We need an analytical balance for school, university and quality-control labs: 220 g capacity, 0.1 mg steps, with a draught shield round the pan. Our customers weigh small samples into flasks and beakers all day, and the balances they can afford now stop at 1 mg. We plan on 20,000 a year. It's a mid-priced instrument, so cost matters, but not at the expense of the reading. It should settle in about 3 s and hold its accuracy from 10 to 30 °C. Users must be able to calibrate it from the keys, with no loose weights to lose.

Vessels are up to 70 mm across the base and 170 mm tall. People load from the left, the right or above, so give them at least 100 mm of clear opening each way, and doors that move with under 3 N. Some will also hang samples below the balance. Somebody will lean on the pan, so 50 N pressed on its middle must do no harm. Powders and plastic boats bring static, which has to drain away. Everything gets wiped with water or 70% ethanol, and the pan and chamber floor should lift out without tools.

Closed, keep it within 240 wide, 360 deep and 350 high, and under 5 kg. With the doors open it mustn't need more than 500 mm of bench depth or any extra width. Benches can be 3 mm out of level across its footprint. It runs on our usual 12 V, 10 W adapter (5.5 x 2.1 plug) and needs USB type B, a nine-pin RS232 socket with posts 25 mm apart, and a 3 x 7 mm cable-lock slot.

# The design

**Two million steps**

220 g in steps of 0.1 mg is 2.2 million divisions. A strain-gauge beam is cheap, but it creeps, and it is at home with tens of thousands of steps. I choose force restoration: a coil in a magnet's field holds the load at a fixed position, and the coil current is the reading.

The coil could carry the pan directly. 650 turns at a mean diameter of 29.4 mm make 60 m of wire, which in an estimated 0.3 T gives 18 N/A. The full 2.16 N would need 0.12 A, and at about 130 ohm that is 1.9 W of heat beside the magnet. So I put a lever between them, with arms of 5 and 45 mm, a ratio of 9. A brass counterweight balances the dead load and half the capacity, so the coil only ever supplies 1.08 / 9 = 0.12 N either way. That is 6.7 mA and about 6 mW. One 0.1 mg step is then 6 nA, which sets the task for the electronics.

Temperature matters as much. Samarium-cobalt loses roughly 0.04% of its field per kelvin. At capacity the coil carries the equivalent of 110 g, so one kelvin is worth about 44 mg. Neodymium would be more than twice as bad. I bond a thermistor into the floor of the steel magnet pot, right under the magnet, and correct in firmware.

**A cell without friction**

Nothing in the cell may rub. Two horizontal guides, 41 mm apart, form a parallelogram that keeps the hanger upright when a flask stands off-centre. Two pivot flexures carry the lever and one load flexure pulls on it. The load flexure's upper hinge is level with the pivot, so the ratio does not change with the lever's angle.

A one-piece cell with hinges cut by wire erosion has no screw joints, but it ties up a machine for too long at this volume and price. I build the cell up instead. Frame and hanger are slices of 6061 extrusion, 64 mm wide, milled and drilled. The lever is a die casting. Guides and flexures are blanked from 0.8 mm beryllium copper and ground to 0.08 mm over 1 mm at the hinges, so the screwed ends stay stiff. The price is a fixture: frame, lever and hanger each have pin holes that hold them still until the last flexure is tight.

A grooved brass screw stops the lever 0.3 mm either way. That is 0.3 / 73.7 = 0.004 rad, and it bends a hinge to about 0.04 x 0.004 x 131,000 = 21 MPa, which is very little for this strip. Two sprung screws bend the upper guide's seats by about 0.005 mm a turn to trim the corner-load error.

**The hand on the pan**

50 N must not reach those hinges. The pan sits on a peg that slides in two bores of the hanger and is held up by a spring preloaded to about 4.4 N. Pan, hub, peg and a full load come to about 2.9 N, so the peg stays put in use. Above 4.4 N it sinks, and after 1 mm it lands on a boss of the base. The spring has then risen to about 5 N. With less than 1 N for the hanger itself, the load flexure sees 6 N at most: 6 / (3 x 0.08) = 25 MPa.

The hub under the pan clears the collar round the peg's hole by 1.3 mm, so 0.3 mm is left when the peg lands. If tolerances use that up, the deck stops the hub and the hinges are still spared.

**Calibrating from the keys**

A weight of about 100 g lives inside, as a stainless ring round the peg. A gear motor turns a cam, a lifter falls, and the ring settles on a cup of the peg. A hand lever would save the motor, but then calibration is no longer a key press. The cam drops 2 mm at 31 mm from the lifter's pivot. At the weight's axis, 68 mm out, that becomes 4.4 mm: 2 mm to set the weight down and the rest to get clear of it, by about 1.4 mm at the tightest place. When parked, the ring is centred on the lifter's tips and clamped by a spring plate with an estimated 4 N.

**Doors that need no room beside them**

Hinged side doors, 177 mm long and 85 mm from the middle, would need 2 x (85 + 177) = 524 mm of width. Sliding doors need none. Both sides and the top are 3 mm glass and slide to the rear. A side door travels 136.5 mm and the top door 113 mm.

Open, a side door's centre of mass lies 31 mm beyond its lower track, so it tips and bears on deck and ceiling at once. The contact forces are about 4.3 and 1.5 N. I line both tracks with PTFE strip; at a friction of 0.2 that makes 1.2 N. Aluminium pins through the glass stop the side doors on the rear posts and the top door on the frame.

**Structure and electronics**

The base is die-cast aluminium. A moulded one would be cheaper, but it would creep under the cell. The cell stands on three pads milled in one plane, so the screws cannot twist it. Housing, top frame and handles are injection-moulded ABS; the housing's wall is 2.5 mm with 1.5 degrees of draft. Four stainless posts carry the top frame. One polyester film, with a clear window bonded behind its opening, covers display and keys, so wiping cannot get into them. A folded steel cover shields cell and drive from the heat of the boards, from dust and from draughts.

The pan is bonded to its hub with conductive epoxy. The loose floor presses on a spring leaf under one front post, which is wired to the base; a metal bar joins the tops of the two front posts, and its eyes are kept free of paint so that the screws touch bare metal. Housing and top frame are plastic and would leave the rear posts without a path, so under the deck a wire on each side joins the rear post to the front one. An unearthed adapter would leave the charge on the base. An M4 screw at its back, on a seat milled to bare metal, therefore takes a lead to the earth of the lab's mains. The lead goes in the box.

I buy the display, switches, gear motor, optical position sensor, level vial, sockets, thermistor and screws.

**Order of assembly**

Feet and earth screw go into the base. The cell is built on its fixture, with the magnet lowered in together with the lever, and is then screwed down from below. Bracket, lifter and motor follow as one unit, then the weight and its spring, main board, serial socket and cover. The housing comes with display, film and posts already fitted. Then floor, fixed panes, side doors and pan go in from above, and the top frame closes the chamber with four screws.

**Check against the brief**

- 220 g: met on paper at 6.7 mA. The amplifier is not drawn; it must give that with some reserve.
- 0.1 mg, 3 s settling, accuracy from 10 to 30 °C: to be tested. All depend on draughts; the shield's overlaps block air but do not seal. Settling also depends on the control loop, which is not drawn. At capacity one step is 0.1 / 44 = 0.002 K at the magnet, so the thermistor's resolution and lag must be worked out before release.
- Calibration from the keys: met as far as the drive goes. Weight and spring make 5 N, so 5 x 68 / 31 = 11 N on the cam. At a friction of 0.2 that takes 11 x (1 + 0.2 x 9) = 31 N mm, and the motor gives 45.
- Vessels: met. The pan's flat is 78 mm across, and there is 194 mm from it to the frame's lower edge.
- Openings: met, 127 mm at the sides and 113 mm on top.
- Door force: to be confirmed. By calculation 1.2 N at worst for a side door and about 1.3 N for the top one, which runs on bare plastic (friction taken as 0.3); the limit is 3 N.
- Weighing below: met, with a hook on the hanger above a plugged hatch. A pull on the hook bypasses the sprung peg, so there the flexures have no overload protection. That stays open: the hook needs a sprung seat of its own.
- 50 N on the middle of the pan: met by calculation. Near the rim the guides take the moment and the peg rubs in its bores, so more reaches the hinges; how much is still to be calculated.
- Static: to be tested. Pan, floor and all four posts have a path to the base. If neither the adapter nor a data cable is earthed, the base reaches earth only through the lead on its earth screw, so there the lead must be fitted.
- Lifting out pan and floor: met. Both lie loose; the floor is 158 mm deep and leaves by the 127 mm side opening when tilted about 40 degrees. Wiping: met for steel and glass; how the ABS, the polycarbonate window and the paint stand years of 70% ethanol is to be tested.
- Size: met, 209 wide, 321 deep over the feet, and 310.5 high over the top handle, or 315 with the feet run out.
- Doors open: met, 423 mm deep and no wider.
- Mass: met, about 3.9 kg as drawn; I allow for 4.5 kg.
- Levelling: met. The feet have 6 mm of range with 6 mm of thread still engaged.
- Adapter: met, with 3 W allowed for. RS232 and lock slot: met, with posts 25 mm apart and a slot of 3 x 7 mm. USB: met. Power: to be confirmed with your adapter. Both sockets stand on the main board, 12 and 9 mm wide in notches of at least 13 and 10 mm. Their mouths lie 2.7 mm inside the housing's face, so the grip of the adapter's plug may be 11 mm thick at most.
- Cost: not costed; it needs quotes at 20,000 a year.

Another weak spot still open is shock. The thin hinges take an estimated 40 g along the lever but only 20 g across it, so the packaging has to protect them. It is not designed yet; if it cannot keep a drop below those figures, the cell needs a transport lock.

design.py (build123d, millimetres) builds the pieces and their assembly, and ends with product, the parts list, where each made piece names the folder of its shop programs. Its other words: bodies: what moves as one, the first standing still; joins: how the copies of a body hold; joints: a tree, each at 0 in the pose drawn; after: joints that move first; holds_by: the pair that keeps a setting, or hand, or load; stops: copies that meet at the end of a range; followers: pushed along until they touch; springs: their two ends; cables: drawn only; order: each copy with the way it comes from, and how far; show: about six seconds of the product at work; comes_out: pulls right out; flexes: a piece that bends as the hinge; bends: pressed aside as the other moves; in_place: wound, tied or threaded where it sits; carries: the load of its use; yearly: how many are made in a year; spec: the ratings, loads, sizes and flows of such a product. Part 1 of 3:

FILE: design.py
"""Analytical balance, 220 g x 0.1 mg, with a force restoration cell, an internal weight and a glass draft shield."""

from functools import cache
from math import atan, cos, degrees, radians, sin, sqrt, tan

from build123d import *


UP = (Align.CENTER, Align.CENTER, Align.MIN)
DOWN = (Align.CENTER, Align.CENTER, Align.MAX)
SIDES = (-1, 1)
PITCH = {3: 0.5, 4: 0.7, 5: 0.8, 6: 1}

# Housing. A plan lists the corners of its right half; (x, y, xm, ym) is reached by an arc through (xm, ym).
WALL, DRAFT, SKIRT_Z = 2.5, 1.5, 21.5
SHUT_OFF = 3  # the lean of a notch's flanks, along which the halves of a tool shut on each other
FRONT_Y, REAR_Y = -158, 151
PLAN = [(61, -152, 0, FRONT_Y), (64.5, -156.5), (104.5, -141.5, 87, -153.5), (100.5, 140, 96, 45), (80, REAR_Y), (44, REAR_Y), (42, 154), (-42, 154, 0, 159)]
SEAM = [(-143, SKIRT_Z), (-93, 31), (-40, 38.5), (40, 46.5), (80, 47), (110, 43), (140, 34)]  # y, z of the arched lower edge
SHOULDER_X = 70
SHOULDER = [(-164, 35.5, 105, 34), (-142, 41, 104, 37.5), (-108, 58, 101, 52), (-72, 72, 98, 62.5), (-40, 78.5, 96, 69), (0, 80.5, 95, 73.5),
            (40, 81, 94.5, 76), (80, 80, 95, 76), (120, 75.5, 97, 72), (164, 65, 102, 62)]  # y, crown z, crease x, crease z
DECK_Z, LIP_H = 85, 1
DECK = [(88.5, -53.5), (88.5, 142.5), (77.5, 147.5), (62, 136)]
CLIP_YS, CLIP_L, CLIP_H = (-44.5, 92), 9, 3
LEAD_IN, BUTT_H, POST_PAD = (0.8, 3), 2, 15  # the front clips' lead-in, the doors' butts, the pads under the posts
PEG_HOLE, COLLAR_D, SPIGOT_D = 10, 13, 16  # the collar keeps spills from the peg's hole, the spigot under it closes the way to the boards
FRONT_TOWER, REAR_TOWER, TOWER_BORE = (84, -100, 44), (29, 144, 54), 15.5  # x, y, z where base and housing meet
TOWERS = [(s * x, y, z) for x, y, z in (FRONT_TOWER, REAR_TOWER) for s in SIDES]

# Control panel; its sizes are measured in its own plane
TILT = 24.5
PANEL = Plane((0, -105, 62.5), x_dir=(1, 0, 0), z_dir=(0, -sin(radians(TILT)), cos(radians(TILT))))
PANEL_EDGE = [(-164, 87), (-136, 85.5), (-108, 82.5), (-80, 76), (-48, 64.5)]  # y, half width
PANEL_BEVEL, PANEL_FLAT, PANEL_TOP_Z = 0.75, 34, 81.5
FILM, FILM_T = [(83, -38.5, 0, -52.5), (73, 27.5, 79.5, -5), (-73, 27.5, 0, 33)], 0.2
VIEW_W, VIEW_H, WINDOW, WINDOW_T = 100, 32, (110, 42), 0.5
LCD_W, LCD_H, LCD_T, LCD_PINS = 103, 35, 7.7, 6
KEY_V, KEY_PITCH, KEY_TRAVEL = -35, 25, 0.3
KEY_XS = [(k - 1.5) * KEY_PITCH for k in range(4)]
OPENINGS = [(0, 0, LCD_W + 2, LCD_H + 2), *[(x, KEY_V, 22, 14) for x in KEY_XS]]  # middle, width and height; the film seals them all
LEVEL_X, LEVEL_D, LEVEL_Z, VIAL_H = 64, 11, 51, 6
BOARD_T, PIN_PITCH = 1.6, 2.54
DISPLAY_N, DISPLAY_BOARD = -8.8, (-54, -44, 54, 32)
DISPLAY_SCREWS, DISPLAY_HOLE, DISPLAY_PILOT = [(-44, 24), (44, 24), (-25, -26), (25, -26)], 2.5, (1.75, 6.9)
DISPLAY_PLUG, LCD_PIN_HOLE = (0, 28), 1
LCD_PIN_AT = [((k - (LCD_PINS - 1) / 2) * PIN_PITCH, LCD_H / 2 - 2) for k in range(LCD_PINS)]
SWITCH_W, SWITCH_H = 12, 8.5
SWITCH_PINS = [(s * 6.25, t * 2.5) for s in SIDES for t in SIDES]

# Draft shield
POST_X, POST_YS, POST_D, POST_TOP = 78.5, (-46, 116), 9, 295.5
POSTS = [(s * POST_X, y) for y in POST_YS for s in SIDES]
PAN_Y = sum(POST_YS) / 2
FLOOR_T, FLOOR_W = 0.5, 166
POST_L, POST_HOLE, POST_WASHER = POST_TOP - DECK_Z, 4.3, (4.3, 12, 1)
CONTACT_D, CONTACT_W, CONTACT_L, CONTACT_T, CONTACT_PIP = 8, 5, 20, 0.2, (17, 2)  # earths the loose floor
GLASS, PLAY = 3, 0.25
PANE_W, PANE_Z = 147, DECK_Z - 2.5
UNDER_DECK = PANE_Z - 2
DOOR_X, DOOR_Y, DOOR_L = 85, -51, 177
FRAME_X, FRAME_YS, FRAME_Z, FRAME_TOP, FRAME_WALL = 89, (-54, 127.5), 289.5, 303, 2
CEILING = FRAME_TOP - FRAME_WALL
FRAME_R, FRAME_RIM = FRAME_WALL / 2, 1.6  # the radius of the inside corners, and the wall at its lower edge
TRACK_XS = (DOOR_X - GLASS / 2 - PLAY, DOOR_X + GLASS / 2 + PLAY)
# An open side door overhangs and bears on deck and ceiling; on PTFE it cannot wedge between them
GLIDE_W, GLIDE_L, GLIDE_T, GLIDE_Y = 2.4, 175, 0.5, -32
GLIDES = [(DOOR_X, GLIDE_Y, DECK_Z), (DOOR_X - FRAME_R / 2, DOOR_Y + PLAY, CEILING)]  # the upper strips lie beside the frame's inside radius
DOOR_H = CEILING - GLIDE_T - 0.5 - DECK_Z
OPENING_X, OPENING_YS = 70.5, (-35, 104)
LIP_END = OPENING_YS[1] - 0.5  # the lips over the top door end short of the rear bar, so that the mould shuts on a slope
LID_W, LID_L, LID_Z = 147, 162, 297.5
RAIL_X, SEAT_Z = 69.5, 300
FRAME_CHANNEL = (LID_W / 2 + 2 * PLAY + 1.8, TRACK_XS[0] - 1.6)  # between the ribs that guide the top door and a side door
PANE_HS = (SEAT_Z - FRAME_WALL - 0.5 - PANE_Z, LID_Z - FRAME_WALL - 0.5 - PANE_Z)
BAR_W, BAR_T, BAR_RAMP, BAR_X, BAR_EYE, BAR_EDGE = 3.5, 0.8, 60, 73, 6.2, 0.25
FIN_Y, FIN_Z, FIN_L, FIN_H, FIN_T, FIN_PEGS = -28, 112.5, 64, 14, 9, (8, 33)
GRIP_Y, GRIP_L, GRIP_H, GRIP_PEGS = -12, 86, 10, (-20, 20)
PEG_D, STOP_PIN_D, STOP_PIN_L, STOP_PIN_SEAT = 3.5, 6, 8, 3.5
DOOR_TRAVEL = POST_YS[1] - FIN_Y - (POST_D + STOP_PIN_D) / 2
LID_TRAVEL = OPENING_YS[1] - GRIP_Y - STOP_PIN_D / 2
PAN_D, PAN_T, PAN_Z, PAN_RIM, PAN_SKIRT = 90, 0.5, 95, 1.2, 2.5
HUB_D, HUB_H, TAPER = 38, 7, 1 / 10

# Base and feet
BASE_Z, BASE_WALL, BASE_INSET, BASE_DRAFT, LAP = 12.5, 3, 4.5, 1, 3
FLOOR_Z = BASE_Z + WALL
SCOOP, SCOOP_ANGLE = [(104, -135), (88, -60), (81.5, 0), (79, 65), (84, 102), (100, 126)], 25
FEET = [(s * 80.5, t * 138) for t in SIDES for s in SIDES]
WHEEL_D, WHEEL_Z, WHEEL_H, WHEEL_RIBS = 45, 2, 9, 44
STUD_Z, STUD_L, STUD_PITCH = 7, 16, 1
MAIN_BOARD, MAIN_Z = (37, -12, 77, 142.5), 25
MAIN_SCREWS = [(41.5, -7), (72.5, -7), (41.5, 119), (72.5, 119), (41.5, 56)]
HEADERS = {"display": (57, -7), "motor": (57, 6), "cell": (41, 76), "serial": (41, 100)}
PORT_Y, JACK_X, USB_X, DSUB_X, DSUB_Z, DSUB_POSTS = 148, 69, 52.5, -61, 31, 25
# Notches for the 5.5 x 2.1 DC jack, the USB type B socket and the nine-pin D-sub
NOTCHES, NOTCH_Z = [(JACK_X, 11.5), (USB_X, 14), (DSUB_X, 33)], 39
BASE_NOTCHES = [(JACK_X, 11.5, MAIN_Z + 1), (USB_X, 14.5, MAIN_Z + 1), (DSUB_X, 19, DSUB_Z - 5)]
CATCH_W, BASE_THREAD = 25, 6.5
EARTH, HATCH, HATCH_D = (-70, -30), (2, 19.5), 12  # the hatch lies under the weigh-below hook
LOCK_SLOT, LOCK_Y, LOCK_Z = (3, 7), 151, 23  # the 3 x 7 slot of a Kensington cable lock
EARTH_SCREW = (-16, 153, LOCK_Z)  # clamps a lead to the lab's earth, clear of the lock's head

# Weighing cell
CELL_W, GUIDE_ZS = 64, (20, 61)
FLEX_T, HINGE_T, HINGE_L = 0.8, 0.08, 1  # guides and flexures are stiff strip, ground thin at their hinges
LOAD_Y, SHORT_ARM, LONG_ARM = 46, 5, 45
PIVOT_Y = LOAD_Y + SHORT_ARM
LUG_Y, NOSE_Y, SEAT_Y, COIL_Y = LOAD_Y - FLEX_T / 2, LOAD_Y + FLEX_T / 2, PIVOT_Y + FLEX_T / 2, PIVOT_Y + LONG_ARM
PIER_YS, ANCHOR_Y, COLUMN_YS, SENSOR_Y = (59, 67), 112, (119, 130), 133
FOOT_Z, BED_ZS, SEAT_ZS, SENSOR_PAD_Z, SLOT_W, SLOT_Z = 21, (21.5, 26.5), (52, 60), 30, 24, 38
# Each corner load screw bends its tongue through a spring, about 100 : 1 and 0.005 a turn; the tongues are milled half their range high
LEDGE_ZS, TONGUE_Z, TONGUE_ROOT, CORNER_X, CORNER_BIAS = (48, 54), 57, 127, 16.5, 0.03
GUIDE_X, GUIDE_W, GUIDE_LEG, PAD, GUIDE_WINDOW = 26, 61, 4, 9, (36, 44)
GUIDE_Y, GUIDE_L = (LOAD_Y + ANCHOR_Y) / 2, ANCHOR_Y - LOAD_Y
GUIDE_YS, GUIDE_HINGES = (LOAD_Y - PAD / 2, ANCHOR_Y + PAD / 2), [s * (GUIDE_L - HINGE_L) / 2 for s in SIDES]
FOOT_H, FOOT_W, SEAT_THREAD, CELL_HOLE = 8.5, 14, 6.5, 4.3
CELL_SCREWS = [*[(s * 11, sum(PIER_YS) / 2, FOOT_Z) for s in SIDES], (0, 124, FOOT_Z)]  # the frame stands on three pads in one plane
LEVER_Z, LEVER_T, PIVOT_X, PIVOT_PITCH, LOAD_PITCH = 47, 6, 17, 9, 25
NOSE_W, NOSE_L, NOSE_RELIEF, NOSE_STOCK, CROSSBAR_T = 8, 6.6, 0.5, 0.8, 6
PIVOT_Z, NOSE_Z = LEVER_Z + PIVOT_PITCH / 2, LEVER_Z + PIVOT_PITCH  # the load flexure's upper hinge is level with the pivot
PIVOT_W, LOAD_W, LOAD_HINGES = 5, 3, [s * (LOAD_PITCH - PIVOT_PITCH) / 2 for s in SIDES]
STOP_AT, STOP_GAP, TAB_T, TAB_W = (8, 122.5), 0.3, 1.5, 4.4
VANE_Y, VANE_T, VANE_SLOT = 130.5, 1.5, (0.6, 4)
SENSOR_BOARD, SENSOR_SCREWS = (-23, -17, 23, 14), [(18, -12.5), (-18, 2)]
SENSOR_PLUG, COIL_PADS, SENSOR_PIN_HOLE = (0, -11.5), [(s * 1.3, 4.6) for s in SIDES], 0.8
SENSOR_PINS, PROBE_PADS = [(-3, -1.27), (-3, 1.27), (3, -1.8), (3, 0), (3, 1.8)], [(4.5, -6.5), (7, -6.5)]
POT_D, POT_BORE, POT_H, POT_FLOOR, POT_SINK = 40, 32.4, 14.5, 4, 9
MAGNET_D, MAGNET_H, POLE_D, POLE_H, POLE_BORE, PILOT_H = 24, 6.5, 26, 4, 9, 0.5
PROBE_D, PROBE_L, PROBE_HOLE = 2, 6, (2.1, 14)  # the thermistor lies in the pot's floor, under the magnet
FORMER_D, FORMER_H, FORMER_T = 27.8, 9.5, 0.4
COIL_D, COIL_H, COIL_TURNS = 31, 6, 650  # 60 m of wire in 0.3 T; through the 9 : 1 lever, 0 to 220 g takes -6.7 to +6.7 mA
# The counterweight offsets the dead load and half the capacity, and brings the lever's centre of mass up to the pivot
TRIM_Y, TRIM_D, TRIM_H, TRIM_POST, TRIM_RISE, TRIM_STUD = 87, 24, 5.5, 6, 5, 5.5
POLE_Z, PROBE_Z = BED_ZS[1] + POT_FLOOR + MAGNET_H, BED_ZS[1] + POT_FLOOR / 2
WEB_YS, HANGER_FLANGE, LUG, NOTCH_D = (27, 30.5), 6, (39.2, 35), 14
HOOK_X, HOOK_Y, HOOK_Z, HOOK_T = 7, 23, 50, 1
BEAM_SWING = round(degrees(STOP_GAP / (STOP_AT[1] + TAB_W / 2 - PIVOT_Y)), 2)
# Holes (y, z) for the pins of the fixture that holds frame, lever and hanger while the flexures are screwed on
JIG_D, JIG_DEPTH, FRAME_JIG, LEVER_JIG, HANGER_JIG = 2.5, 6, [(63, 42), (125, 42)], [(73, 0), (110, 0)], [(33, 23), (33, 58)]
# Coil springs: wire, outside, active coils, free and fitted length
CORNER_SPRING, STOP_SPRING, PEG_SPRING = (1.2, 7, 5, 15.3, 12.5), (0.6, 5.8, 3, 9.5, 6.5), (0.6, 6.8, 8, 19.5, 12)
# Over 4.4 N the pan peg sinks through the hanger and lands on an anvil of the base
SHANK_D, STEM_D, PEG_PLAY, PEG_END, OVERLOAD = 7, 5, 0.04, GUIDE_ZS[0] - 1.8, 1
ANVIL = (0, PAN_Y, PEG_END - OVERLOAD)

# Calibration drive
CUP_D, CUP_Z, CUP_T, CONE_D, CONE_H = 20, 68.5, 3.5, 15, 3
WEIGHT_D, WEIGHT_H, WEIGHT_BORE, WEIGHT_LIFT = 52, 5, 11.5, 2  # 100 g
RECESS_RS, RECESS_H = (17.5, 19), 2.5  # the lifter's tips fill this conical recess under the weight, and so centre and lock it
WEIGHT_Z = CUP_Z + WEIGHT_LIFT
SHEET, LIFTER_W, LIFTER_WEB, LIFTER_PIVOT = 1, 27.6, (-22, 5), (-33, 65)
TIP_TOP, TIP_FOOT = [sqrt((r - 0.15) ** 2 - (LIFTER_W / 2) ** 2) for r in RECESS_RS]
LIFTER_ARM = [(LIFTER_WEB[0], 68), (-28, 69), (-38, 69), (-38, 61), (-27, 61), (-20, 64), (4.5, 64), (8, 62), (20, 62), (26.5, 65.7), (PAN_Y + TIP_FOOT, 67),
              (PAN_Y + TIP_FOOT, WEIGHT_Z - RECESS_H), (PAN_Y + TIP_TOP, WEIGHT_Z), (PAN_Y - TIP_TOP, WEIGHT_Z), (PAN_Y - TIP_FOOT, WEIGHT_Z - RECESS_H),
              (21, 67.5), (11, 67.5), (8, 68), (LIFTER_WEB[1], 68)]
CAM_D, CAM_W, CAM_THROW, CAM_X, CAM_Y = 18, 4.5, 1, -11.5, -2
CAM_Z = WEIGHT_Z - SHEET - CAM_D / 2 - CAM_THROW
BRACKET_W, BRACKET_YS, BRACKET_ZS, BRACKET_FOOT, BRACKET_HOLE = 30, (-40, 7), (24, 76.3), 28, 3.2
BRACKET_SCREWS, SPRING_SCREWS = [(-23, -33), (23, 0)], [(-6, -2), (6, -2)]
SPRING_T, SPRING_W, SPRING_FORK, SPRING_R, SPRING_HOLE = 0.5, 28, (14, 11, 3), 2, 2.4
SPRING_YS, SPRING_FALL, SPRING_RISE, SPRING_FREE = (-42, -25, 0, 5), 2, 18, 2.5  # root, knee, heel and tip from the peg; degrees
MOTOR_SCREWS, PIN_D, PIN_L = 9, 4, 33

# The cover screens cell and drive from the boards' heat, from draughts and dust; its two ribs are the guard over the parked weight
COVER_XS, COVER_YS, COVER_Z, COVER_FOOT, COVER_TAB_Y = (-50, 35.5), (-44, 132.5), 80, 11, -16
COVER_SCREWS, COVER_COLLAR = [(-56.5, -28), (-56.5, 110), (42, -28)], 1.1
COVER_HOLES = [(0, PAN_Y, 12), *[(s * CORNER_X, GUIDE_YS[1], 7) for s in SIDES]]
COVER_NOTCHES = [(-42, -34, FLOOR_Z + 7), (-CELL_W / 2 - 1, COVER_XS[1], LEDGE_ZS[1] + 1)]  # x, x, z: for the motor's cable in front, for the cell behind
GUARD_X, GUARD, GUARD_GAP, SILL_YS = 20.5, (3, 20, 1), 0.8, (131, 133.5)
GUARD_H = COVER_Z - SHEET - WEIGHT_Z - WEIGHT_H - GUARD_GAP


def plan(half, inset=0):
    """A face that is symmetric about x = 0, moved in by inset. An arc in the first entry spans the front, one that ends left of the middle the rear."""
    right = [p for p in half if p[0] > 0]
    ring = right + [(-right[-1][0], right[-1][1], *(half[-1][2:] if half[-1][0] < 0 else ()))]
    ring += [(-a[0], a[1], *((-b[2], b[3]) if len(b) > 2 else ())) for a, b in zip(right[-2::-1], right[::-1])]

    def edges(corners, mids):
        return [Edge.make_three_point_arc(corners[k - 1], m, c) if m else Edge.make_line(corners[k - 1], c) for k, (c, m) in enumerate(zip(corners, mids))]

    def inward(edge, at):
        return Vector(0, 0, 1).cross(edge % at)

    drawn = edges([p[:2] for p in ring], [p[2:] for p in ring])
    mitres = [(inward(a, 1), inward(b, 0)) for a, b in zip(drawn, drawn[1:] + drawn[:1])]
    corners = [Vector(p[:2]) + (m + n) * (inset / (1 + m.dot(n))) for p, (m, n) in zip(ring, mitres)]
    return Face(Wire(edges(corners, [p[2:] and tuple(e @ 0.5 + inward(e, 0.5) * inset) for p, e in zip(ring, drawn)])))


def prism(half, z0, z1, inset, draft):
    """A plan raised from z0 to z1; it narrows upward by the draft angle."""
    return Solid.make_loft([Pos(0, 0, z) * plan(half, inset + (z - z0) * tan(radians(draft))).outer_wire() for z in (z0, z1)], ruled=True)


def rib(x0, x1, y0, y1, z0, z1, draft=1):
    """A block of that size at z0, which narrows toward z1."""
    face = Plane(((x0 + x1) / 2, (y0 + y1) / 2, z0), x_dir=(1, 0, 0), z_dir=(0, 0, z1 - z0)) * Face.make_rect(abs(x1 - x0), abs(y1 - y0))
    return Solid.extrude_taper(face, (0, 0, z1 - z0), draft) if draft else Solid.extrude(face, (0, 0, z1 - z0))


def boss(x, y, z0, z1, d, draft=1):
    """A round boss or core pin, d across at z0, which narrows toward z1."""
    return Solid.make_cone(d / 2, d / 2 - abs(z1 - z0) * tan(radians(draft)), abs(z1 - z0), Plane((x, y, z0), z_dir=(0, 0, z1 - z0)))


def tapped(at, along, d, length):
    """A blind tapped hole, drilled three pitches past its thread."""
    core, depth = (d - PITCH[d]) / 2, length + 3 * PITCH[d]
    return Plane(at, z_dir=along) * turned([(0, 0), (d / 2, 0), (d / 2, length), (core, length), (core, depth), (0, depth + 0.6 * core)])


def drilled(at, along, d, depth):
    return Plane(at, z_dir=along) * turned([(0, 0), (d / 2, 0), (d / 2, depth), (0, depth + 0.3 * d)])


def emboss(w, length, r, h):
    """A pad with a top of that size and walls at 45 degrees, which rises h from z = 0."""
    with BuildPart() as pad:
        for z, out in ((0, abs(h)), (h, 0)):
            with BuildSketch(Plane.XY.offset(z)):
                RectangleRounded(w + 2 * out, length + 2 * out, r + out)
        loft()
    return pad.part


def turned(profile):
    """Radius and height, revolved about z."""
    with BuildPart() as part:
        with BuildSketch(Plane.XZ):
            Polygon(*profile, align=None)
        revolve(axis=Axis.Z)
    return part.part


def bent(path, t, r):
    """The section of a sheet whose middle follows path, with inner radius r at each bend."""
    with BuildSketch() as section:
        with BuildLine():
            FilletPolyline(*path, radius=r + t / 2)
        trace(line_width=t)
    return section.sketch


@cache
def below_seam(lift=0):
    """All that lies under the arched seam of housing and base."""
    with BuildPart() as part:
        with BuildSketch(Plane.YZ):
            with BuildLine():
                arch = Spline(*[(y, z + lift) for y, z in SEAM])
                a, b = arch @ 0, arch @ 1
                Polyline(b, (220, b.Y), (220, -40), (-220, -40), (-220, a.Y), a)
            make_face()
        extrude(amount=160, both=True)
    return part.part


@cache
def housing_body(wall=0):
    """The housing as a solid; with a wall, the room inside it."""
    drop, slope = wall / cos(radians(TILT)), tan(radians(TILT))
    with BuildPart() as panel:
        for y, x in PANEL_EDGE:
            z = min(PANEL.origin.Z + (y - PANEL.origin.Y) * slope, PANEL_TOP_Z + 1) - drop
            with BuildSketch(Plane.XZ.offset(-y)):
                Polygon(*[(s * (x + out), z - out * PANEL_BEVEL) for s, out in ((-1, 13), (1, 13), (1, -4), (-1, -4))], align=None)
        loft()
        with BuildSketch(Plane.YZ):
            low, high = [Vector(*tuple(PANEL.from_local_coords((0, v, -wall)))[1:]) for v in (-70, PANEL_FLAT)]
            with BuildLine():
                roll = TangentArc(high, (-50, PANEL_TOP_Z - wall), tangent=high - low)
                Polyline(roll @ 1, (-50, 10), (low.X, 10), low, high)
            make_face()
        extrude(amount=110, both=True, mode=Mode.INTERSECT)
        add(prism([(110, -137.8, 0, FRONT_Y - 0.5), (110, 0)], SKIRT_Z, DECK_Z, wall, DRAFT), mode=Mode.INTERSECT)
    with BuildPart() as body:
        for y, crown, x, z in SHOULDER:
            run = 110 - SHOULDER_X
            edge = crown - drop - (crown - z) * (run / (x - SHOULDER_X)) ** 2
            with BuildSketch(Plane.XZ.offset(-y)):
                with BuildLine():
                    Line((-SHOULDER_X, crown - drop), (SHOULDER_X, crown - drop))
                    for s in SIDES:
                        Bezier((s * SHOULDER_X, crown - drop), (s * (SHOULDER_X + run / 2), crown - drop), (s * 110, edge))
                    Polyline((110, edge), (110, 0), (-110, 0), (-110, edge))
                make_face()
        loft()
        add(panel.part)
        add(prism(DECK, DECK_Z - 25, DECK_Z - wall, wall - 25 * tan(radians(DRAFT)), DRAFT))
        # inside corners have a radius of half the wall: at the deck's foot, under the deck, and under the shoulders
        if wall == 0:
            fillet(body.edges(Select.NEW), WALL / 2)
        add(prism(PLAN, SKIRT_Z - 5, DECK_Z + 5, wall - 5 * tan(radians(DRAFT)), DRAFT), mode=Mode.INTERSECT)
        if wall == WALL:
            fillet(body.edges(Select.NEW).filter_by(lambda e: e.length > 3 * WALL) + body.faces().sort_by(Axis.Z)[-1].edges(), WALL / 2)
    return body.part


def housing_notches():
    return [rib(x - w / 2, x + w / 2, REAR_Y - 5, REAR_Y + 40, 30, NOTCH_Z, SHUT_OFF) for x, w in NOTCHES]


def housing_wells():
    """The level's well and the grooves of the fixed panes."""
    return [boss(LEVEL_X, PANEL.origin.Y, LEVEL_Z + 20, LEVEL_Z, LEVEL_D + 0.9),
            *[rib(-PANE_W / 2 - PLAY, PANE_W / 2 + PLAY, y - GLASS / 2 - PLAY, y + GLASS / 2 + PLAY, DECK_Z + 2, PANE_Z, 0.6) for y in POST_YS]]


def display_boss():
    """Square to the panel, and filled out behind so that the core draws straight down."""
    height = 0.5 - WALL - DISPLAY_N
    run = height * tan(radians(TILT + DRAFT))
    with BuildPart() as part:
        for z, length, width in ((0, 0.1, 4.4), (height, run, 4.45)):
            with BuildSketch(Plane((0, length / 2, z))):
                SlotCenterToCenter(length, width, rotation=90)
        loft()
    return part.part


@cache
def housing_moulding():
    with BuildPart() as inside:
        add(boss(LEVEL_X, PANEL.origin.Y, LEVEL_Z + 20, LEVEL_Z - 2, LEVEL_D + 5))
        for y in POST_YS:
            add(rib(-PANE_W / 2 - 1, PANE_W / 2 + 1, y - 4, y + 4, DECK_Z - 1, UNDER_DECK))
        for x, y in POSTS:
            add(boss(x, y, DECK_Z - 1, UNDER_DECK, POST_PAD))
        add(boss(0, PAN_Y, DECK_Z - 1, UNDER_DECK, SPIGOT_D))
        for x, y, z in TOWERS:
            add(boss(x, y, z + 20, z, 7.6, 0.5))
        add(housing_body(WALL / 2), mode=Mode.INTERSECT)
    with BuildPart() as housing:
        add(housing_body())
        add(housing_body(WALL), mode=Mode.SUBTRACT)
        add(below_seam(), mode=Mode.SUBTRACT)
        add(inside.part)
        # front lip with a butt for each side door, and the clips outside their tracks
        x, y = DECK[0]
        add(rib(-x + 0.1, x - 0.1, y + 0.1, DOOR_Y, DECK_Z, DECK_Z + LIP_H, 0))
        track, end = TRACK_XS[1], CLIP_YS[0] + CLIP_L / 2
        for s in SIDES:
            add(rib(s * (DOOR_X - GLASS / 2), s * (x - 0.1), y + 0.1, DOOR_Y, DECK_Z, DECK_Z + BUTT_H, 0))
            for clip in CLIP_YS:
                add(rib(s * track, s * (x - 0.1), clip - CLIP_L / 2 + 0.5, clip + CLIP_L / 2, DECK_Z, DECK_Z + CLIP_H))
            with BuildSketch(Plane.XY.offset(DECK_Z)):
                Polygon((s * track, end - LEAD_IN[1]), (s * (track + LEAD_IN[0]), end), (s * track, end), align=None)
            extrude(amount=CLIP_H, dir=(0, 0, 1), mode=Mode.SUBTRACT)
            add(rib(s * TRACK_XS[0], s * track, GLIDE_Y - PLAY, REAR_Y, DECK_Z, DECK_Z - GLIDE_T, 0), mode=Mode.SUBTRACT)
        add(housing_wells(), mode=Mode.SUBTRACT)
        add(boss(0, PAN_Y, DECK_Z, DECK_Z + FLOOR_T + RIM_H, COLLAR_D))
        with Locations((0, PAN_Y, DECK_Z)):
            Hole(PEG_HOLE / 2, 6)
        with Locations(*[(x, y, DECK_Z) for x, y in POSTS]):
            Hole(POST_HOLE / 2, 6)
        add([boss(x, y, UNDER_DECK - 12, UNDER_DECK, POST_WASHER[1] + 0.8) for x, y in POSTS[:2]], mode=Mode.SUBTRACT)
        # seat of the floor's contact, and room under its leaf
        x, y = POSTS[0]
        add(boss(x, y, DECK_Z, DECK_Z - CONTACT_T, CONTACT_D + 2 * PLAY), mode=Mode.SUBTRACT)
        for start, depth in ((0, CONTACT_T), (POST_D / 2, 3 * CONTACT_T)):
            add(rib(x - CONTACT_W / 2 - PLAY, x + CONTACT_W / 2 + PLAY, y + start, y + CONTACT_L + 1, DECK_Z, DECK_Z - depth, 0), mode=Mode.SUBTRACT)
        for x, y, z in TOWERS:
            add(boss(x, y, z, z + TOWER_BORE, 2.9, 0.5), mode=Mode.SUBTRACT)
        # recesses for film and window, openings for display and keys, bosses for their board
        add(PANEL * Solid.extrude(Pos(0, 0, -FILM_T) * plan(FILM, -0.2), (0, 0, 1)), mode=Mode.SUBTRACT)
        add(Solid.extrude(PANEL.offset(-FILM_T - WINDOW_T) * Face.make_rect(WINDOW[0] + 0.8, WINDOW[1] + 0.8), (0, 0, 2)), mode=Mode.SUBTRACT)
        for u, v, w, h in OPENINGS:
            add(PANEL * rib(u - w / 2, u + w / 2, v - h / 2, v + h / 2, -WALL - 1, 1, 0), mode=Mode.SUBTRACT)
        add([PANEL.location * Pos(u, v, DISPLAY_N) * display_boss() for u, v in DISPLAY_SCREWS])
        add(housing_notches(), mode=Mode.SUBTRACT)
    return housing.part


def make_housing():
    with BuildPart() as housing:
        add(housing_moulding())
        add([drilled(PANEL.from_local_coords((u, v, DISPLAY_N)), PANEL.z_dir, *DISPLAY_PILOT) for u, v in DISPLAY_SCREWS], mode=Mode.SUBTRACT)
    return housing.part


@cache
def base_body(wall=0):
    """The base as a solid, with a finger scoop under each side; with a wall, the room inside it."""
    lean = tan(radians(SCOOP_ANGLE))
    with BuildPart() as scoop:
        with BuildSketch(Plane.XY.offset(BASE_Z - 1)):
            with BuildLine():
                curve = Spline(*[(x - lean - wall, y) for x, y in SCOOP])
                Polyline(curve @ 1, (130, SCOOP[-1][1]), (130, SCOOP[0][1]), curve @ 0)
            make_face()
        extrude(amount=50, dir=(lean, 0, 1))
        mirror(about=Plane.YZ)
    with BuildPart() as body:
        add(prism(PLAN, BASE_Z + wall * WALL / BASE_WALL, 60, BASE_INSET + wall, -BASE_DRAFT - wall / BASE_WALL))
        add(scoop.part, mode=Mode.SUBTRACT)
    return body.part


DSUB = Plane((DSUB_X, REAR_Y - BASE_INSET - BASE_WALL + (DSUB_Z - FLOOR_Z) * tan(radians(BASE_DRAFT + 1)), DSUB_Z), x_dir=(1, 0, 0),
             z_dir=(0, cos(radians(BASE_DRAFT + 1)), -sin(radians(BASE_DRAFT + 1))))
DSUB_WALL = 2.8
BASE_TAPS = [(x, y, MAIN_Z) for x, y in MAIN_SCREWS] + [(x, y, BRACKET_ZS[0]) for x, y in [*BRACKET_SCREWS, EARTH]]


def tower_cores():
    """The wells under the towers, up which the housing's screws go."""
    return [boss(x, y, BASE_Z - 1, z - 3, 7.4 + 2 * (z - 2 - BASE_Z) * tan(radians(1.7)), 1.7) for x, y, z in TOWERS]


def base_notches():
    return [rib(x - w / 2, x + w / 2, REAR_Y - 9, REAR_Y + 40, 40, z, SHUT_OFF) for x, w, z in BASE_NOTCHES]


def lock_core():
    return Solid.extrude_taper(Plane((0, LOCK_Y, LOCK_Z), x_dir=(1, 0, 0), z_dir=(0, 1, 0)) * Face.make_rect(*LOCK_SLOT), (0, 5, 0), -2)


@cache
def base_casting(stock=0.5):
    with BuildPart() as base:
        add(base_body())
        # the catch in the middle of the front
        with BuildSketch(Plane.YZ):
            Polygon((FRONT_Y + BASE_INSET + 1.5, BASE_Z + 0.5), (FRONT_Y + BASE_INSET + 1.5, SKIRT_Z - 1), (FRONT_Y + 2, SKIRT_Z - 1), (FRONT_Y + BASE_INSET + 0.6, BASE_Z + 0.5), align=None)
        extrude(amount=CATCH_W / 2, both=True)
        with BuildPart(mode=Mode.SUBTRACT):
            add(base_body(BASE_WALL))
            # webs tie the rear towers and the rear feet's bosses to the wall
            for x, y, z in TOWERS[2:]:
                add(rib(0.7 * x, 1.45 * x, y - 1, y + 16, BASE_Z, 60, 2), mode=Mode.SUBTRACT)
            for s, (x, y) in zip(SIDES, FEET[2:]):
                add(rib(x - s * 6.5, x, y, y + 9, BASE_Z, STUD_Z + STUD_L, 2), mode=Mode.SUBTRACT)
            # a block behind the wall gives the earth screw its thread
            x, y, z = EARTH_SCREW
            add(rib(x - 6, x + 4.5, y - 11.5, y + 7, BASE_Z, z + 5, 2), mode=Mode.SUBTRACT)
        add(below_seam(LAP), mode=Mode.INTERSECT)
        for x, y in FEET:
            add(boss(x, y, FLOOR_Z - 1, STUD_Z + STUD_L, 12, 2))
            add(boss(x, y, STUD_Z + STUD_L, BASE_Z, 4.6, 2), mode=Mode.SUBTRACT)
        for x, y, z in TOWERS:
            add(boss(x, y, FLOOR_Z - 1, z, 11.4 + 2 * (z - FLOOR_Z) * tan(radians(1.7)), 1.7))
            add(boss(x, y, z - 3, z, 4.3, 3), mode=Mode.SUBTRACT)
        add(tower_cores(), mode=Mode.SUBTRACT)
        for x, y, z in CELL_SCREWS:
            add(boss(x, y, FLOOR_Z - 1, z + stock, 10, 2))
            add(boss(x, y, z + stock, BASE_Z, 3.8, 2), mode=Mode.SUBTRACT)
        for x, y, z in [*BASE_TAPS, (*ANVIL[:2], ANVIL[2] + stock)]:
            add(boss(x, y, FLOOR_Z - 1, z, 7, 2))
        fillet([e for e in base.edges() if e.is_closed and abs(e.center().Z - FLOOR_Z) < 0.01], 0.8)
        # the sill closes the cover's room under the cell
        add(rib(-CELL_W / 2, CELL_W / 2 + 1.5, *SILL_YS, FLOOR_Z - 1, SENSOR_PAD_Z - 1, 1.5))
        add(lock_core(), mode=Mode.SUBTRACT)
        add(boss(*HATCH, FLOOR_Z, BASE_Z, HATCH_D + 0.3, 3), mode=Mode.SUBTRACT)
        add(base_notches(), mode=Mode.SUBTRACT)
    return base.part


@cache
def make_base():
    with BuildPart() as base:
        add(base_casting(0))
        for d, places in ((6, FEET), (CELL_HOLE, CELL_SCREWS), (3.4, COVER_SCREWS)):
            with Locations(*[(*p[:2], MAIN_Z) for p in places]):
                Hole(d / 2, MAIN_Z - BASE_Z + 1)
        add([tapped(p, (0, 0, -1), 3, BASE_THREAD) for p in BASE_TAPS], mode=Mode.SUBTRACT)
        # the earth screw's seat is milled to bare metal
        with Locations(Plane(EARTH_SCREW, z_dir=(0, 1, 0))):
            Cylinder(5, 5, align=UP, mode=Mode.SUBTRACT)
        add(tapped(EARTH_SCREW, (0, -1, 0), 4, BASE_THREAD), mode=Mode.SUBTRACT)
        with Locations(*[DSUB * Pos(s * DSUB_POSTS / 2, 0) for s in SIDES]):
            Cylinder(1.6, 9, mode=Mode.SUBTRACT)
    return base.part


STUD = Pos(0, 0, STUD_Z) * Rot(180, 0, 0)


def make_foot_wheel():
    top = WHEEL_Z + WHEEL_H
    with BuildPart() as wheel:
        add(boss(0, 0, WHEEL_Z, top, WHEEL_D))
        chamfer(wheel.faces().sort_by(Axis.Z)[-1].edges(), 0.6)
        with PolarLocations(WHEEL_D / 2, WHEEL_RIBS, 180 / WHEEL_RIBS):
            add(boss(0, 0, top, WHEEL_Z, 1.8), mode=Mode.SUBTRACT)
        add(turned([(8.5, WHEEL_Z), (WHEEL_D / 2 - 2.8, WHEEL_Z), (WHEEL_D / 2 - 3, top - WALL), (8.7, top - WALL)]), mode=Mode.SUBTRACT)
        add(turned([(0, 0), (4, 0), (8.5, WHEEL_Z), (0, WHEEL_Z)]))
        add(STUD * make_stud(), mode=Mode.SUBTRACT)
    return wheel.part


def hex_bolt(d, length, flats, head):
    with BuildPart() as bolt:
        with BuildSketch():
            RegularPolygon(flats / 2, 6, major_radius=False)
        extrude(amount=head)
        Cylinder(d / 2, length, align=DOWN)
    return bolt.part


def make_stud():
    return hex_bolt(6, STUD_L, 10, 4)


def make_keypad_film():
    with BuildPart() as film:
        with BuildSketch():
            add(plan(FILM))
            RectangleRounded(VIEW_W, VIEW_H, 0.5, mode=Mode.SUBTRACT)
            with Locations((LEVEL_X, 0)):
                Circle(LEVEL_D / 2 + 0.5, mode=Mode.SUBTRACT)
        extrude(amount=-FILM_T)
    return film.part


def make_window():
    with BuildPart() as window:
        with BuildSketch():
            RectangleRounded(*WINDOW, 1)
        extrude(amount=-WINDOW_T)
    return window.part


def board(outline, screws, pins=(), hole=3.2):
    x0, y0, x1, y1 = outline
    with BuildPart() as part:
        with BuildSketch():
            with Locations((x0, y0)):
                Rectangle(x1 - x0, y1 - y0, align=(Align.MIN, Align.MIN))
            with Locations(*screws):
                Circle(hole / 2, mode=Mode.SUBTRACT)
            for at, d in pins:
                with Locations(at):
                    Circle(d / 2, mode=Mode.SUBTRACT)
        extrude(amount=BOARD_T)
    return part.part


def make_display_board():
    return board(DISPLAY_BOARD, DISPLAY_SCREWS, [(p, LCD_PIN_HOLE) for p in LCD_PIN_AT] + [((x + u, KEY_V + v), 1.3) for x in KEY_XS for u, v in SWITCH_PINS], DISPLAY_HOLE)


# Pins of the power jack and the USB socket, from the middle of each mouth
JACK_PINS = [(0, -13.7), (0, -7.7), (-4.7, -10.7)]
USB_PINS, USB_TABS = [(s * 1.25, y) for y in (-13, -15) for s in SIDES], [(s * 6, -10.3) for s in SIDES]


def make_main_board():
    ports = ((JACK_X, JACK_PINS, 2.4), (USB_X, USB_PINS, 1), (USB_X, USB_TABS, 2.3))
    return board(MAIN_BOARD, MAIN_SCREWS, [((x + u, PORT_Y + v), d) for x, places, d in ports for u, v in places])


def make_sensor_board():
    return board(SENSOR_BOARD, SENSOR_SCREWS, [(p, SENSOR_PIN_HOLE) for p in SENSOR_PINS + COIL_PADS + PROBE_PADS])


def quartered(corner):
    return [(s * x, t * y) for s, t, way in ((1, 1, 1), (-1, 1, -1), (-1, -1, 1), (1, -1, -1)) for x, y in corner[::way]]


# The floor lies loose between posts and panes, and lifts out through a side door
FLOOR_NOTCH = (POST_X - POST_D / 2 - 2 * PLAY, POST_YS[1] - PAN_Y - POST_D / 2 - 2 * PLAY)
FLOOR = quartered([(FLOOR_W / 2, FLOOR_NOTCH[1]), FLOOR_NOTCH, (FLOOR_NOTCH[0], POST_YS[1] - PAN_Y - GLASS / 2 - 2 * PLAY)])
RIM_D, RIM_H, RIM_HOLE = 19, 1.2, COLLAR_D + 2 * PLAY  # rises round the deck's collar


def make_chamber_floor():
    with BuildPart() as floor:
        with BuildSketch() as blank:
            Polygon(*FLOOR, align=None)
            fillet(blank.vertices(), 1)
        extrude(amount=FLOOR_T)
        for z, mode in ((FLOOR_T, Mode.ADD), (0, Mode.SUBTRACT)):
            add(boss(0, 0, z, z + RIM_H, RIM_D + 2 * RIM_H, 45), mode=mode)
        Hole(RIM_HOLE / 2)
    return floor.part


def make_floor_contact():
    """A leaf under the earthed post; the floor presses its pip down."""
    y, d = CONTACT_PIP
    with BuildPart() as contact:
        with BuildSketch():
            Circle(CONTACT_D / 2)
            RectangleRounded(CONTACT_W, CONTACT_L, 1, align=(Align.CENTER, Align.MIN))
            Circle(POST_HOLE / 2, mode=Mode.SUBTRACT)
        extrude(amount=CONTACT_T)
        for z, mode in ((CONTACT_T, Mode.ADD), (0, Mode.SUBTRACT)):
            add(boss(0, y, z, z + CONTACT_T, d + 2 * CONTACT_T, 45), mode=mode)
    return contact.part


def make_glide_strip():
    with BuildPart() as strip:
        Box(GLIDE_W, GLIDE_L, GLIDE_T, align=(Align.CENTER, Align.MIN, Align.MAX))
    return strip.part


POST_TAPS = ((4, 11), (3, 10))  # thread and its length at the foot and at the top


def make_post():
    with BuildPart() as post:
        Cylinder(POST_D / 2, POST_L, align=UP)
        chamfer(post.edges().filter_by(GeomType.CIRCLE), 0.3)
        add([tapped((0, 0, 0), (0, 0, 1), *POST_TAPS[0]), tapped((0, 0, POST_L), (0, 0, -1), *POST_TAPS[1])], mode=Mode.SUBTRACT)
    return post.part


def pane(w, h, holes=()):
    with BuildPart() as part:
        with BuildSketch():
            RectangleRounded(w, h, 1, align=(Align.MIN, Align.MIN))
            for at in holes:
                with Locations(at):
                    Circle(PEG_D / 2 + PLAY, mode=Mode.SUBTRACT)
        extrude(amount=GLASS)
    return part.part


DOOR_HOLES = [(FIN_Y - DOOR_Y, FIN_Z + z - DECK_Z) for z in FIN_PEGS]
LID_HOLES = [(LID_W / 2 + x, GRIP_Y - OPENING_YS[0]) for x in GRIP_PEGS]


def make_front_pane():
    return pane(PANE_W, PANE_HS[0])


def make_rear_pane():
    return pane(PANE_W, PANE_HS[1])


def make_side_door():
    return pane(DOOR_L, DOOR_H, DOOR_HOLES)


def make_top_door():
    return pane(LID_W, LID_L, LID_HOLES)


def handle(length, height, start, pegs, sockets):
    """A hollow fin along x from start, standing on z = 0, whose crest is an arc over -length to length. Its pegs stand in the glass; its sockets take the stop pins."""
    def lens(wall):
        with BuildPart() as part:
            with BuildSketch(Plane.XZ):
                with BuildLine():
                    ThreePointArc((-length + 3.5 * wall, 0), (0, height - wall), (length - 3.5 * wall, 0))
                    Line((-length + 3.5 * wall, 0), (length - 3.5 * wall, 0))
                make_face()
            revolve(axis=Axis.X)
            scale(by=(1, (FIN_T / 2 - wall) / (height - wall), 1))
            add(rib(start + wall, length, -height, height, 0, height + 1, 2), mode=Mode.INTERSECT)
        return part.part

    with BuildPart() as fin:
        add(lens(0))
        with BuildPart(mode=Mode.SUBTRACT):
            add(lens(1.8))
            for x, half in [(x, 2.2) for x in pegs] + [(x, 3.4) for x in sockets]:
                add(rib(x - half, x + half, -height, height, height, 0, 1), mode=Mode.SUBTRACT)
        for x in pegs:
            add(boss(x, 0, 0, -GLASS, PEG_D + 0.2, degrees(atan(0.1 / GLASS))))
        for x in sockets:
            add([boss(x, 0, 0, STOP_PIN_SEAT + 0.5, PEG_D + 0.25, 0.5), boss(x, 0, 0, STOP_PIN_SEAT + 2.5, 2.2)], mode=Mode.SUBTRACT)
    return fin.part


def make_side_handle():
    return handle(FIN_L, FIN_H, 0, FIN_PEGS[:1], FIN_PEGS[1:])


def make_top_handle():
    return handle(GRIP_L / 2, GRIP_H, -GRIP_L, (), GRIP_PEGS)


STOP_PIN = [(0, -GLASS - STOP_PIN_SEAT), (PEG_D / 2 - 0.3, -GLASS - STOP_PIN_SEAT), (PEG_D / 2, 0.5 - GLASS - STOP_PIN_SEAT), (PEG_D / 2, -0.2), (PEG_D / 2 + 0.2, 0),
            (STOP_PIN_D / 2, 0), (STOP_PIN_D / 2, STOP_PIN_L - 0.5), (STOP_PIN_D / 2 - 0.5, STOP_PIN_L), (0, STOP_PIN_L)]


def make_stop_pin():
    """Its head ends the door's travel; its shank is bonded through the glass into the handle."""
    return turned(STOP_PIN)


def frame_hollow():
    """The room under the top frame, with the grooves of the side doors, which run out to the rear."""
    (y0, y1), flare = FRAME_YS, (CEILING - FRAME_Z) * tan(radians(SHUT_OFF))
    inner, outer = TRACK_XS[0] - flare, TRACK_XS[1] + flare
    with BuildPart() as hollow:
        with BuildSketch(Plane.XY.offset(FRAME_Z)):
            add(plan([(outer, y0 + FRAME_RIM), (outer, y1 + 40), (inner, y1 + 40), (inner, y1 - FRAME_RIM)]))
        extrude(amount=CEILING - FRAME_Z, taper=SHUT_OFF)
        top = hollow.edges().group_by(Axis.Z)[-1]
        sides, ends, uprights = top.sort_by(SortBy.LENGTH)[-2:], top.filter_by(Axis.X).sort_by(Axis.Y)[:2], hollow.edges().group_by(Axis.Y)[1]
        fillet(sides + ends + uprights, FRAME_R)
    return hollow.part


@cache
def make_top_frame():
    (y0, y1), (front, rear), guide = FRAME_YS, OPENING_YS, LID_W / 2 + 2 * PLAY
    with BuildPart() as frame:
        with BuildSketch(Plane.XY.offset(FRAME_Z)):
            with Locations((0, (y0 + y1) / 2)):
                RectangleRounded(2 * FRAME_X, y1 - y0, 2.5)
        extrude(amount=FRAME_TOP - FRAME_Z, taper=1)
        fillet(frame.faces().sort_by(Axis.Z)[-1].edges(), 1.2)
        add(frame_hollow(), mode=Mode.SUBTRACT)
        add(rib(-OPENING_X, OPENING_X, front, y1 + 1, FRAME_TOP, CEILING, 0), mode=Mode.SUBTRACT)
        add(rib(-guide, guide, LIP_END, y1 + 1, FRAME_TOP, LID_Z, 0), mode=Mode.SUBTRACT)
        # the top door runs on two rails and the rear bar, under the lips of the sides
        add(rib(-guide, guide, front - FRAME_WALL, front, CEILING, FRAME_Z, 0.6))
        add(rib(-guide, guide, rear, y1 - 1, LID_Z, LID_Z - FRAME_WALL, 0))
        add(rib(-guide, guide, rear, rear + FRAME_WALL, LID_Z, FRAME_Z, 0.6))
        roots = [(0, front - FRAME_WALL, CEILING), (0, rear + FRAME_WALL, LID_Z - FRAME_WALL), (0, y1 - FRAME_WALL, LID_Z - FRAME_WALL)]
        fillet([frame.edges().sort_by_distance(root)[0] for root in roots], FRAME_R)
        for s in SIDES:
            add(rib(s * (RAIL_X - 2.4), s * RAIL_X, front - 1, rear + 1, FRAME_Z, LID_Z))
            add(rib(s * (guide - 0.1), s * FRAME_CHANNEL[0], front - FRAME_WALL, y1 - 1, CEILING, LID_Z - FRAME_WALL))
            # inner guides of the side doors
            add(rib(s * FRAME_CHANNEL[1], s * TRACK_XS[0], POST_YS[0], POST_YS[1], CEILING, CEILING - 5))
            # grooves of the fixed panes
            for y, z in zip(POST_YS, (CEILING, LID_Z - FRAME_WALL)):
                add(rib(-PANE_W / 2 + 4, PANE_W / 2 - 4, y + s * (GLASS / 2 + PLAY), y + s * (GLASS / 2 + PLAY + 1.5), z, FRAME_Z + 2 + 2 * (y < 0), 0.6))
            add(rib(s * (BAR_X - 3.5), s * POST_X, POST_YS[0] - 3.6, POST_YS[0] + 3.6, CEILING, SEAT_Z - FRAME_WALL, 0))
        for x, y in POSTS:
            add(boss(x, y, CEILING, POST_TOP, POST_D + 0.4))
        # the roots of the side ribs take half the radius, so that the top does not sink
        roots = [(s * x, PAN_Y, CEILING) for s in SIDES for x in FRAME_CHANNEL]
        fillet([frame.edges().sort_by_distance(root)[0] for root in roots], FRAME_R / 2)
        with Locations(*[(x, y, FRAME_TOP) for x, y in POSTS]):
            CounterBoreHole(1.7, BAR_EYE / 2 + 0.3, FRAME_TOP - SEAT_Z)
        for s in SIDES:
            add(rib(s * (BAR_X - 2), s * POST_X, POST_YS[0] - BAR_W / 2 - 0.3, POST_YS[0] + BAR_W / 2 + 0.3, FRAME_TOP, SEAT_Z, 0), mode=Mode.SUBTRACT)
    return frame.part


BAR_RISE = FRAME_TOP - SEAT_Z
BAR_PATH = [(-POST_X - 4, 0), (-BAR_X - BAR_RISE / tan(radians(BAR_RAMP)) + 0.5, 0), (-BAR_X + 0.5, BAR_RISE)]


def make_static_bar():
    with BuildPart() as bar:
        with BuildSketch(Plane.XZ):
            with Locations((0, BAR_T / 2)):
                add(bent(BAR_PATH + [(-x, z) for x, z in BAR_PATH[::-1]], BAR_T, BAR_T))
        extrude(amount=BAR_EYE, both=True)
        with BuildSketch():
            Rectangle(2 * POST_X, BAR_W)
            with GridLocations(2 * POST_X, 0, 2, 1):
                Circle(BAR_EYE / 2)
                Circle(1.6, mode=Mode.SUBTRACT)
        extrude(amount=5, mode=Mode.INTERSECT)
        # the two edges that a hand meets are brushed round
        fillet(bar.faces().sort_by(Axis.Z)[-1].edges().filter_by(Axis.X), BAR_EDGE)
    return bar.part


def pan_form(t):
    """What lies under the pan's top (t = PAN_T) or under its underside (t = 0): a dished floor, a rolled rim and two nibs."""
    r = PAN_D / 2 - PAN_T + t
    with BuildPart() as form:
        with BuildSketch(Plane.XZ) as side:
            Polygon((0, -PAN_SKIRT), (r, -PAN_SKIRT), (r, PAN_RIM + t), (42 - t / 6, PAN_RIM + t), (39 - t / 6, t), (0, t), align=None)
            fillet(side.vertices().group_by(Axis.Y)[-1].sort_by(Axis.X)[-1], 1.5 + t)
        revolve(axis=Axis.Z)
        with PolarLocations(40.5, 2):
            with Locations((0, 0, PAN_RIM + t)):
                Sphere(2.6 + t, arc_size1=20, rotation=(0, 0, 90), align=DOWN)
    return form.part


def make_pan():
    with BuildPart() as pan:
        add(pan_form(PAN_T))
        add(pan_form(0), mode=Mode.SUBTRACT)
    return pan.part


# The peg's point finds the hub's countersink from 3 mm aside; the hub sits on the 45 degree cone and cannot wedge on the taper
SOCKET_R, TAPER_PLAY, SINK_H = 2.5, 0.02, 1.5
HUB = [(SOCKET_R + SINK_H, -HUB_H), (HUB_D / 2 - 6, -HUB_H), (HUB_D / 2, -1.5), (HUB_D / 2, 0), (SOCKET_R - (HUB_H - SINK_H) * TAPER / 2, 0), (SOCKET_R, SINK_H - HUB_H)]
SHANK_R, STEM_R, TAPER_R = (SHANK_D - PEG_PLAY) / 2, (STEM_D - PEG_PLAY) / 2, SOCKET_R - TAPER_PLAY
PEG_TOP, PEG_POINT, TAPER_Z, PEG_SEAT_Z = PAN_Z - 0.5, 1.7, PAN_Z - HUB_H + SINK_H + TAPER_PLAY, GUIDE_ZS[0] + HANGER_FLANGE
POINT_R, CLIP_D, CLIP_T = TAPER_R - (PEG_TOP - PEG_POINT - TAPER_Z) * TAPER / 2, 3.2, 0.6
PEG_GROOVE = (GUIDE_ZS[0] - CLIP_T, GUIDE_ZS[0] + 0.1)

PEG_BELOW = [(STEM_R - 0.3, PEG_END), (STEM_R, PEG_END + 0.3), (STEM_R, PEG_SEAT_Z + PEG_SPRING[-1]), (SHANK_R, PEG_SEAT_Z + PEG_SPRING[-1]), (SHANK_R, CUP_Z - CUP_T), (CUP_D / 2, CUP_Z - CUP_T)]
PEG_ABOVE = [(CUP_D / 2, CUP_Z), (CONE_D / 2, CUP_Z), (CONE_D / 2 - CONE_H, CUP_Z + CONE_H), (SHANK_R, CUP_Z + CONE_H), (SHANK_R, TAPER_Z - SHANK_R + TAPER_R),
             (TAPER_R, TAPER_Z), (POINT_R, PEG_TOP - PEG_POINT), (POINT_R - PEG_POINT, PEG_TOP)]
WEIGHT = [(RECESS_RS[1], -RECESS_H), (WEIGHT_D / 2 - 0.4, -RECESS_H), (WEIGHT_D / 2, 0.4 - RECESS_H), (WEIGHT_D / 2, WEIGHT_H - 0.4), (WEIGHT_D / 2 - 0.4, WEIGHT_H),
          (WEIGHT_BORE / 2 + 0.4, WEIGHT_H), (WEIGHT_BORE / 2, WEIGHT_H - 0.4), (WEIGHT_BORE / 2, (CONE_D - WEIGHT_BORE) / 2 + 0.2), (CONE_D / 2 + 0.2, 0), (RECESS_RS[0], 0)]


def make_pan_hub():
    return turned(HUB)


def make_pan_peg():
    z0, z1 = PEG_GROOVE
    return turned([(0, PEG_END), *PEG_BELOW[:2], (STEM_R, z0), (CLIP_D / 2, z0), (CLIP_D / 2, z1), (STEM_R, z1), *PEG_BELOW[2:], *PEG_ABOVE, (0, PEG_TOP)])


def coil_spring(wire, outer, coils, free, fitted):
    return turned([(outer / 2 - wire, 0), (outer / 2, 0), (outer / 2, fitted), (outer / 2 - wire, fitted)])


def make_peg_spring():
    return coil_spring(*PEG_SPRING)


def make_corner_spring():
    return coil_spring(*CORNER_SPRING)


def make_stop_spring():
    """Its friction keeps the stop screw as set."""
    return coil_spring(*STOP_SPRING)


def make_weight():
    return turned(WEIGHT)


def frame_section(stock=0):
    """The cell frame's U-shaped extrusion (y, z): pier, bed and column. Stock stands on the faces that are milled."""
    (low, high), (p0, p1), (y0, y1), (bed, bed_top), (ledge, ledge_top), (seat, seat_top) = GUIDE_ZS, PIER_YS, COLUMN_YS, BED_ZS, LEDGE_ZS, SEAT_ZS
    return [(p0, FOOT_Z - stock), (p1, FOOT_Z - stock), (p1, bed), (ANCHOR_Y, bed), (ANCHOR_Y, low - stock), (y1, low - stock), (y1, SENSOR_PAD_Z), (SENSOR_Y, SENSOR_PAD_Z),
            (SENSOR_Y, ledge_top), (y1, ledge_top), (y1, high + stock), (ANCHOR_Y, high + stock), (ANCHOR_Y, TONGUE_Z), (TONGUE_ROOT, TONGUE_Z), (TONGUE_ROOT, ledge_top),
            (ANCHOR_Y, ledge_top), (ANCHOR_Y, ledge), (y0, ledge), (y0, bed_top), (p1, bed_top), (p1, seat_top), (SEAT_Y - stock, seat_top), (SEAT_Y - stock, seat), (p0, seat)]


def hanger_section(stock=0):
    """A channel whose flanges guide the pan peg, with a lug for the load flexure and a rib for the hook."""
    (low, high), (y0, y1), (lug, lug_top) = GUIDE_ZS, WEB_YS, LUG
    return [(y0, low + 0.5), (y1, low + 0.5), (y1, low - stock), (LUG_Y + stock, low - stock), (LUG_Y + stock, lug_top), (lug, lug_top), (lug, PEG_SEAT_Z), (y1, PEG_SEAT_Z),
            (y1, high - HANGER_FLANGE), (LUG_Y, high - HANGER_FLANGE), (LUG_Y, high + stock), (y1, high + stock), (y1, high - 0.5), (y0, high - 0.5),
            (y0, HOOK_Z + 3.5), (HOOK_Y, HOOK_Z + 3.5), (HOOK_Y, HOOK_Z - 3.5), (y0, HOOK_Z - 3.5)]


def jig_holes(places):
    return [drilled((CELL_W / 2, y, z), (-1, 0, 0), JIG_D, JIG_DEPTH) for y, z in places]


def extruded(section):
    with BuildPart() as part:
        with BuildSketch(Plane.YZ):
            Polygon(*section, align=None)
        extrude(amount=CELL_W / 2, both=True)
    return part.part


SENSOR = Plane((0, SENSOR_Y, LEVER_Z), x_dir=(-1, 0, 0), z_dir=(0, 1, 0))
SENSOR_TAPS = [tuple(SENSOR.from_local_coords(p)) for p in SENSOR_SCREWS]
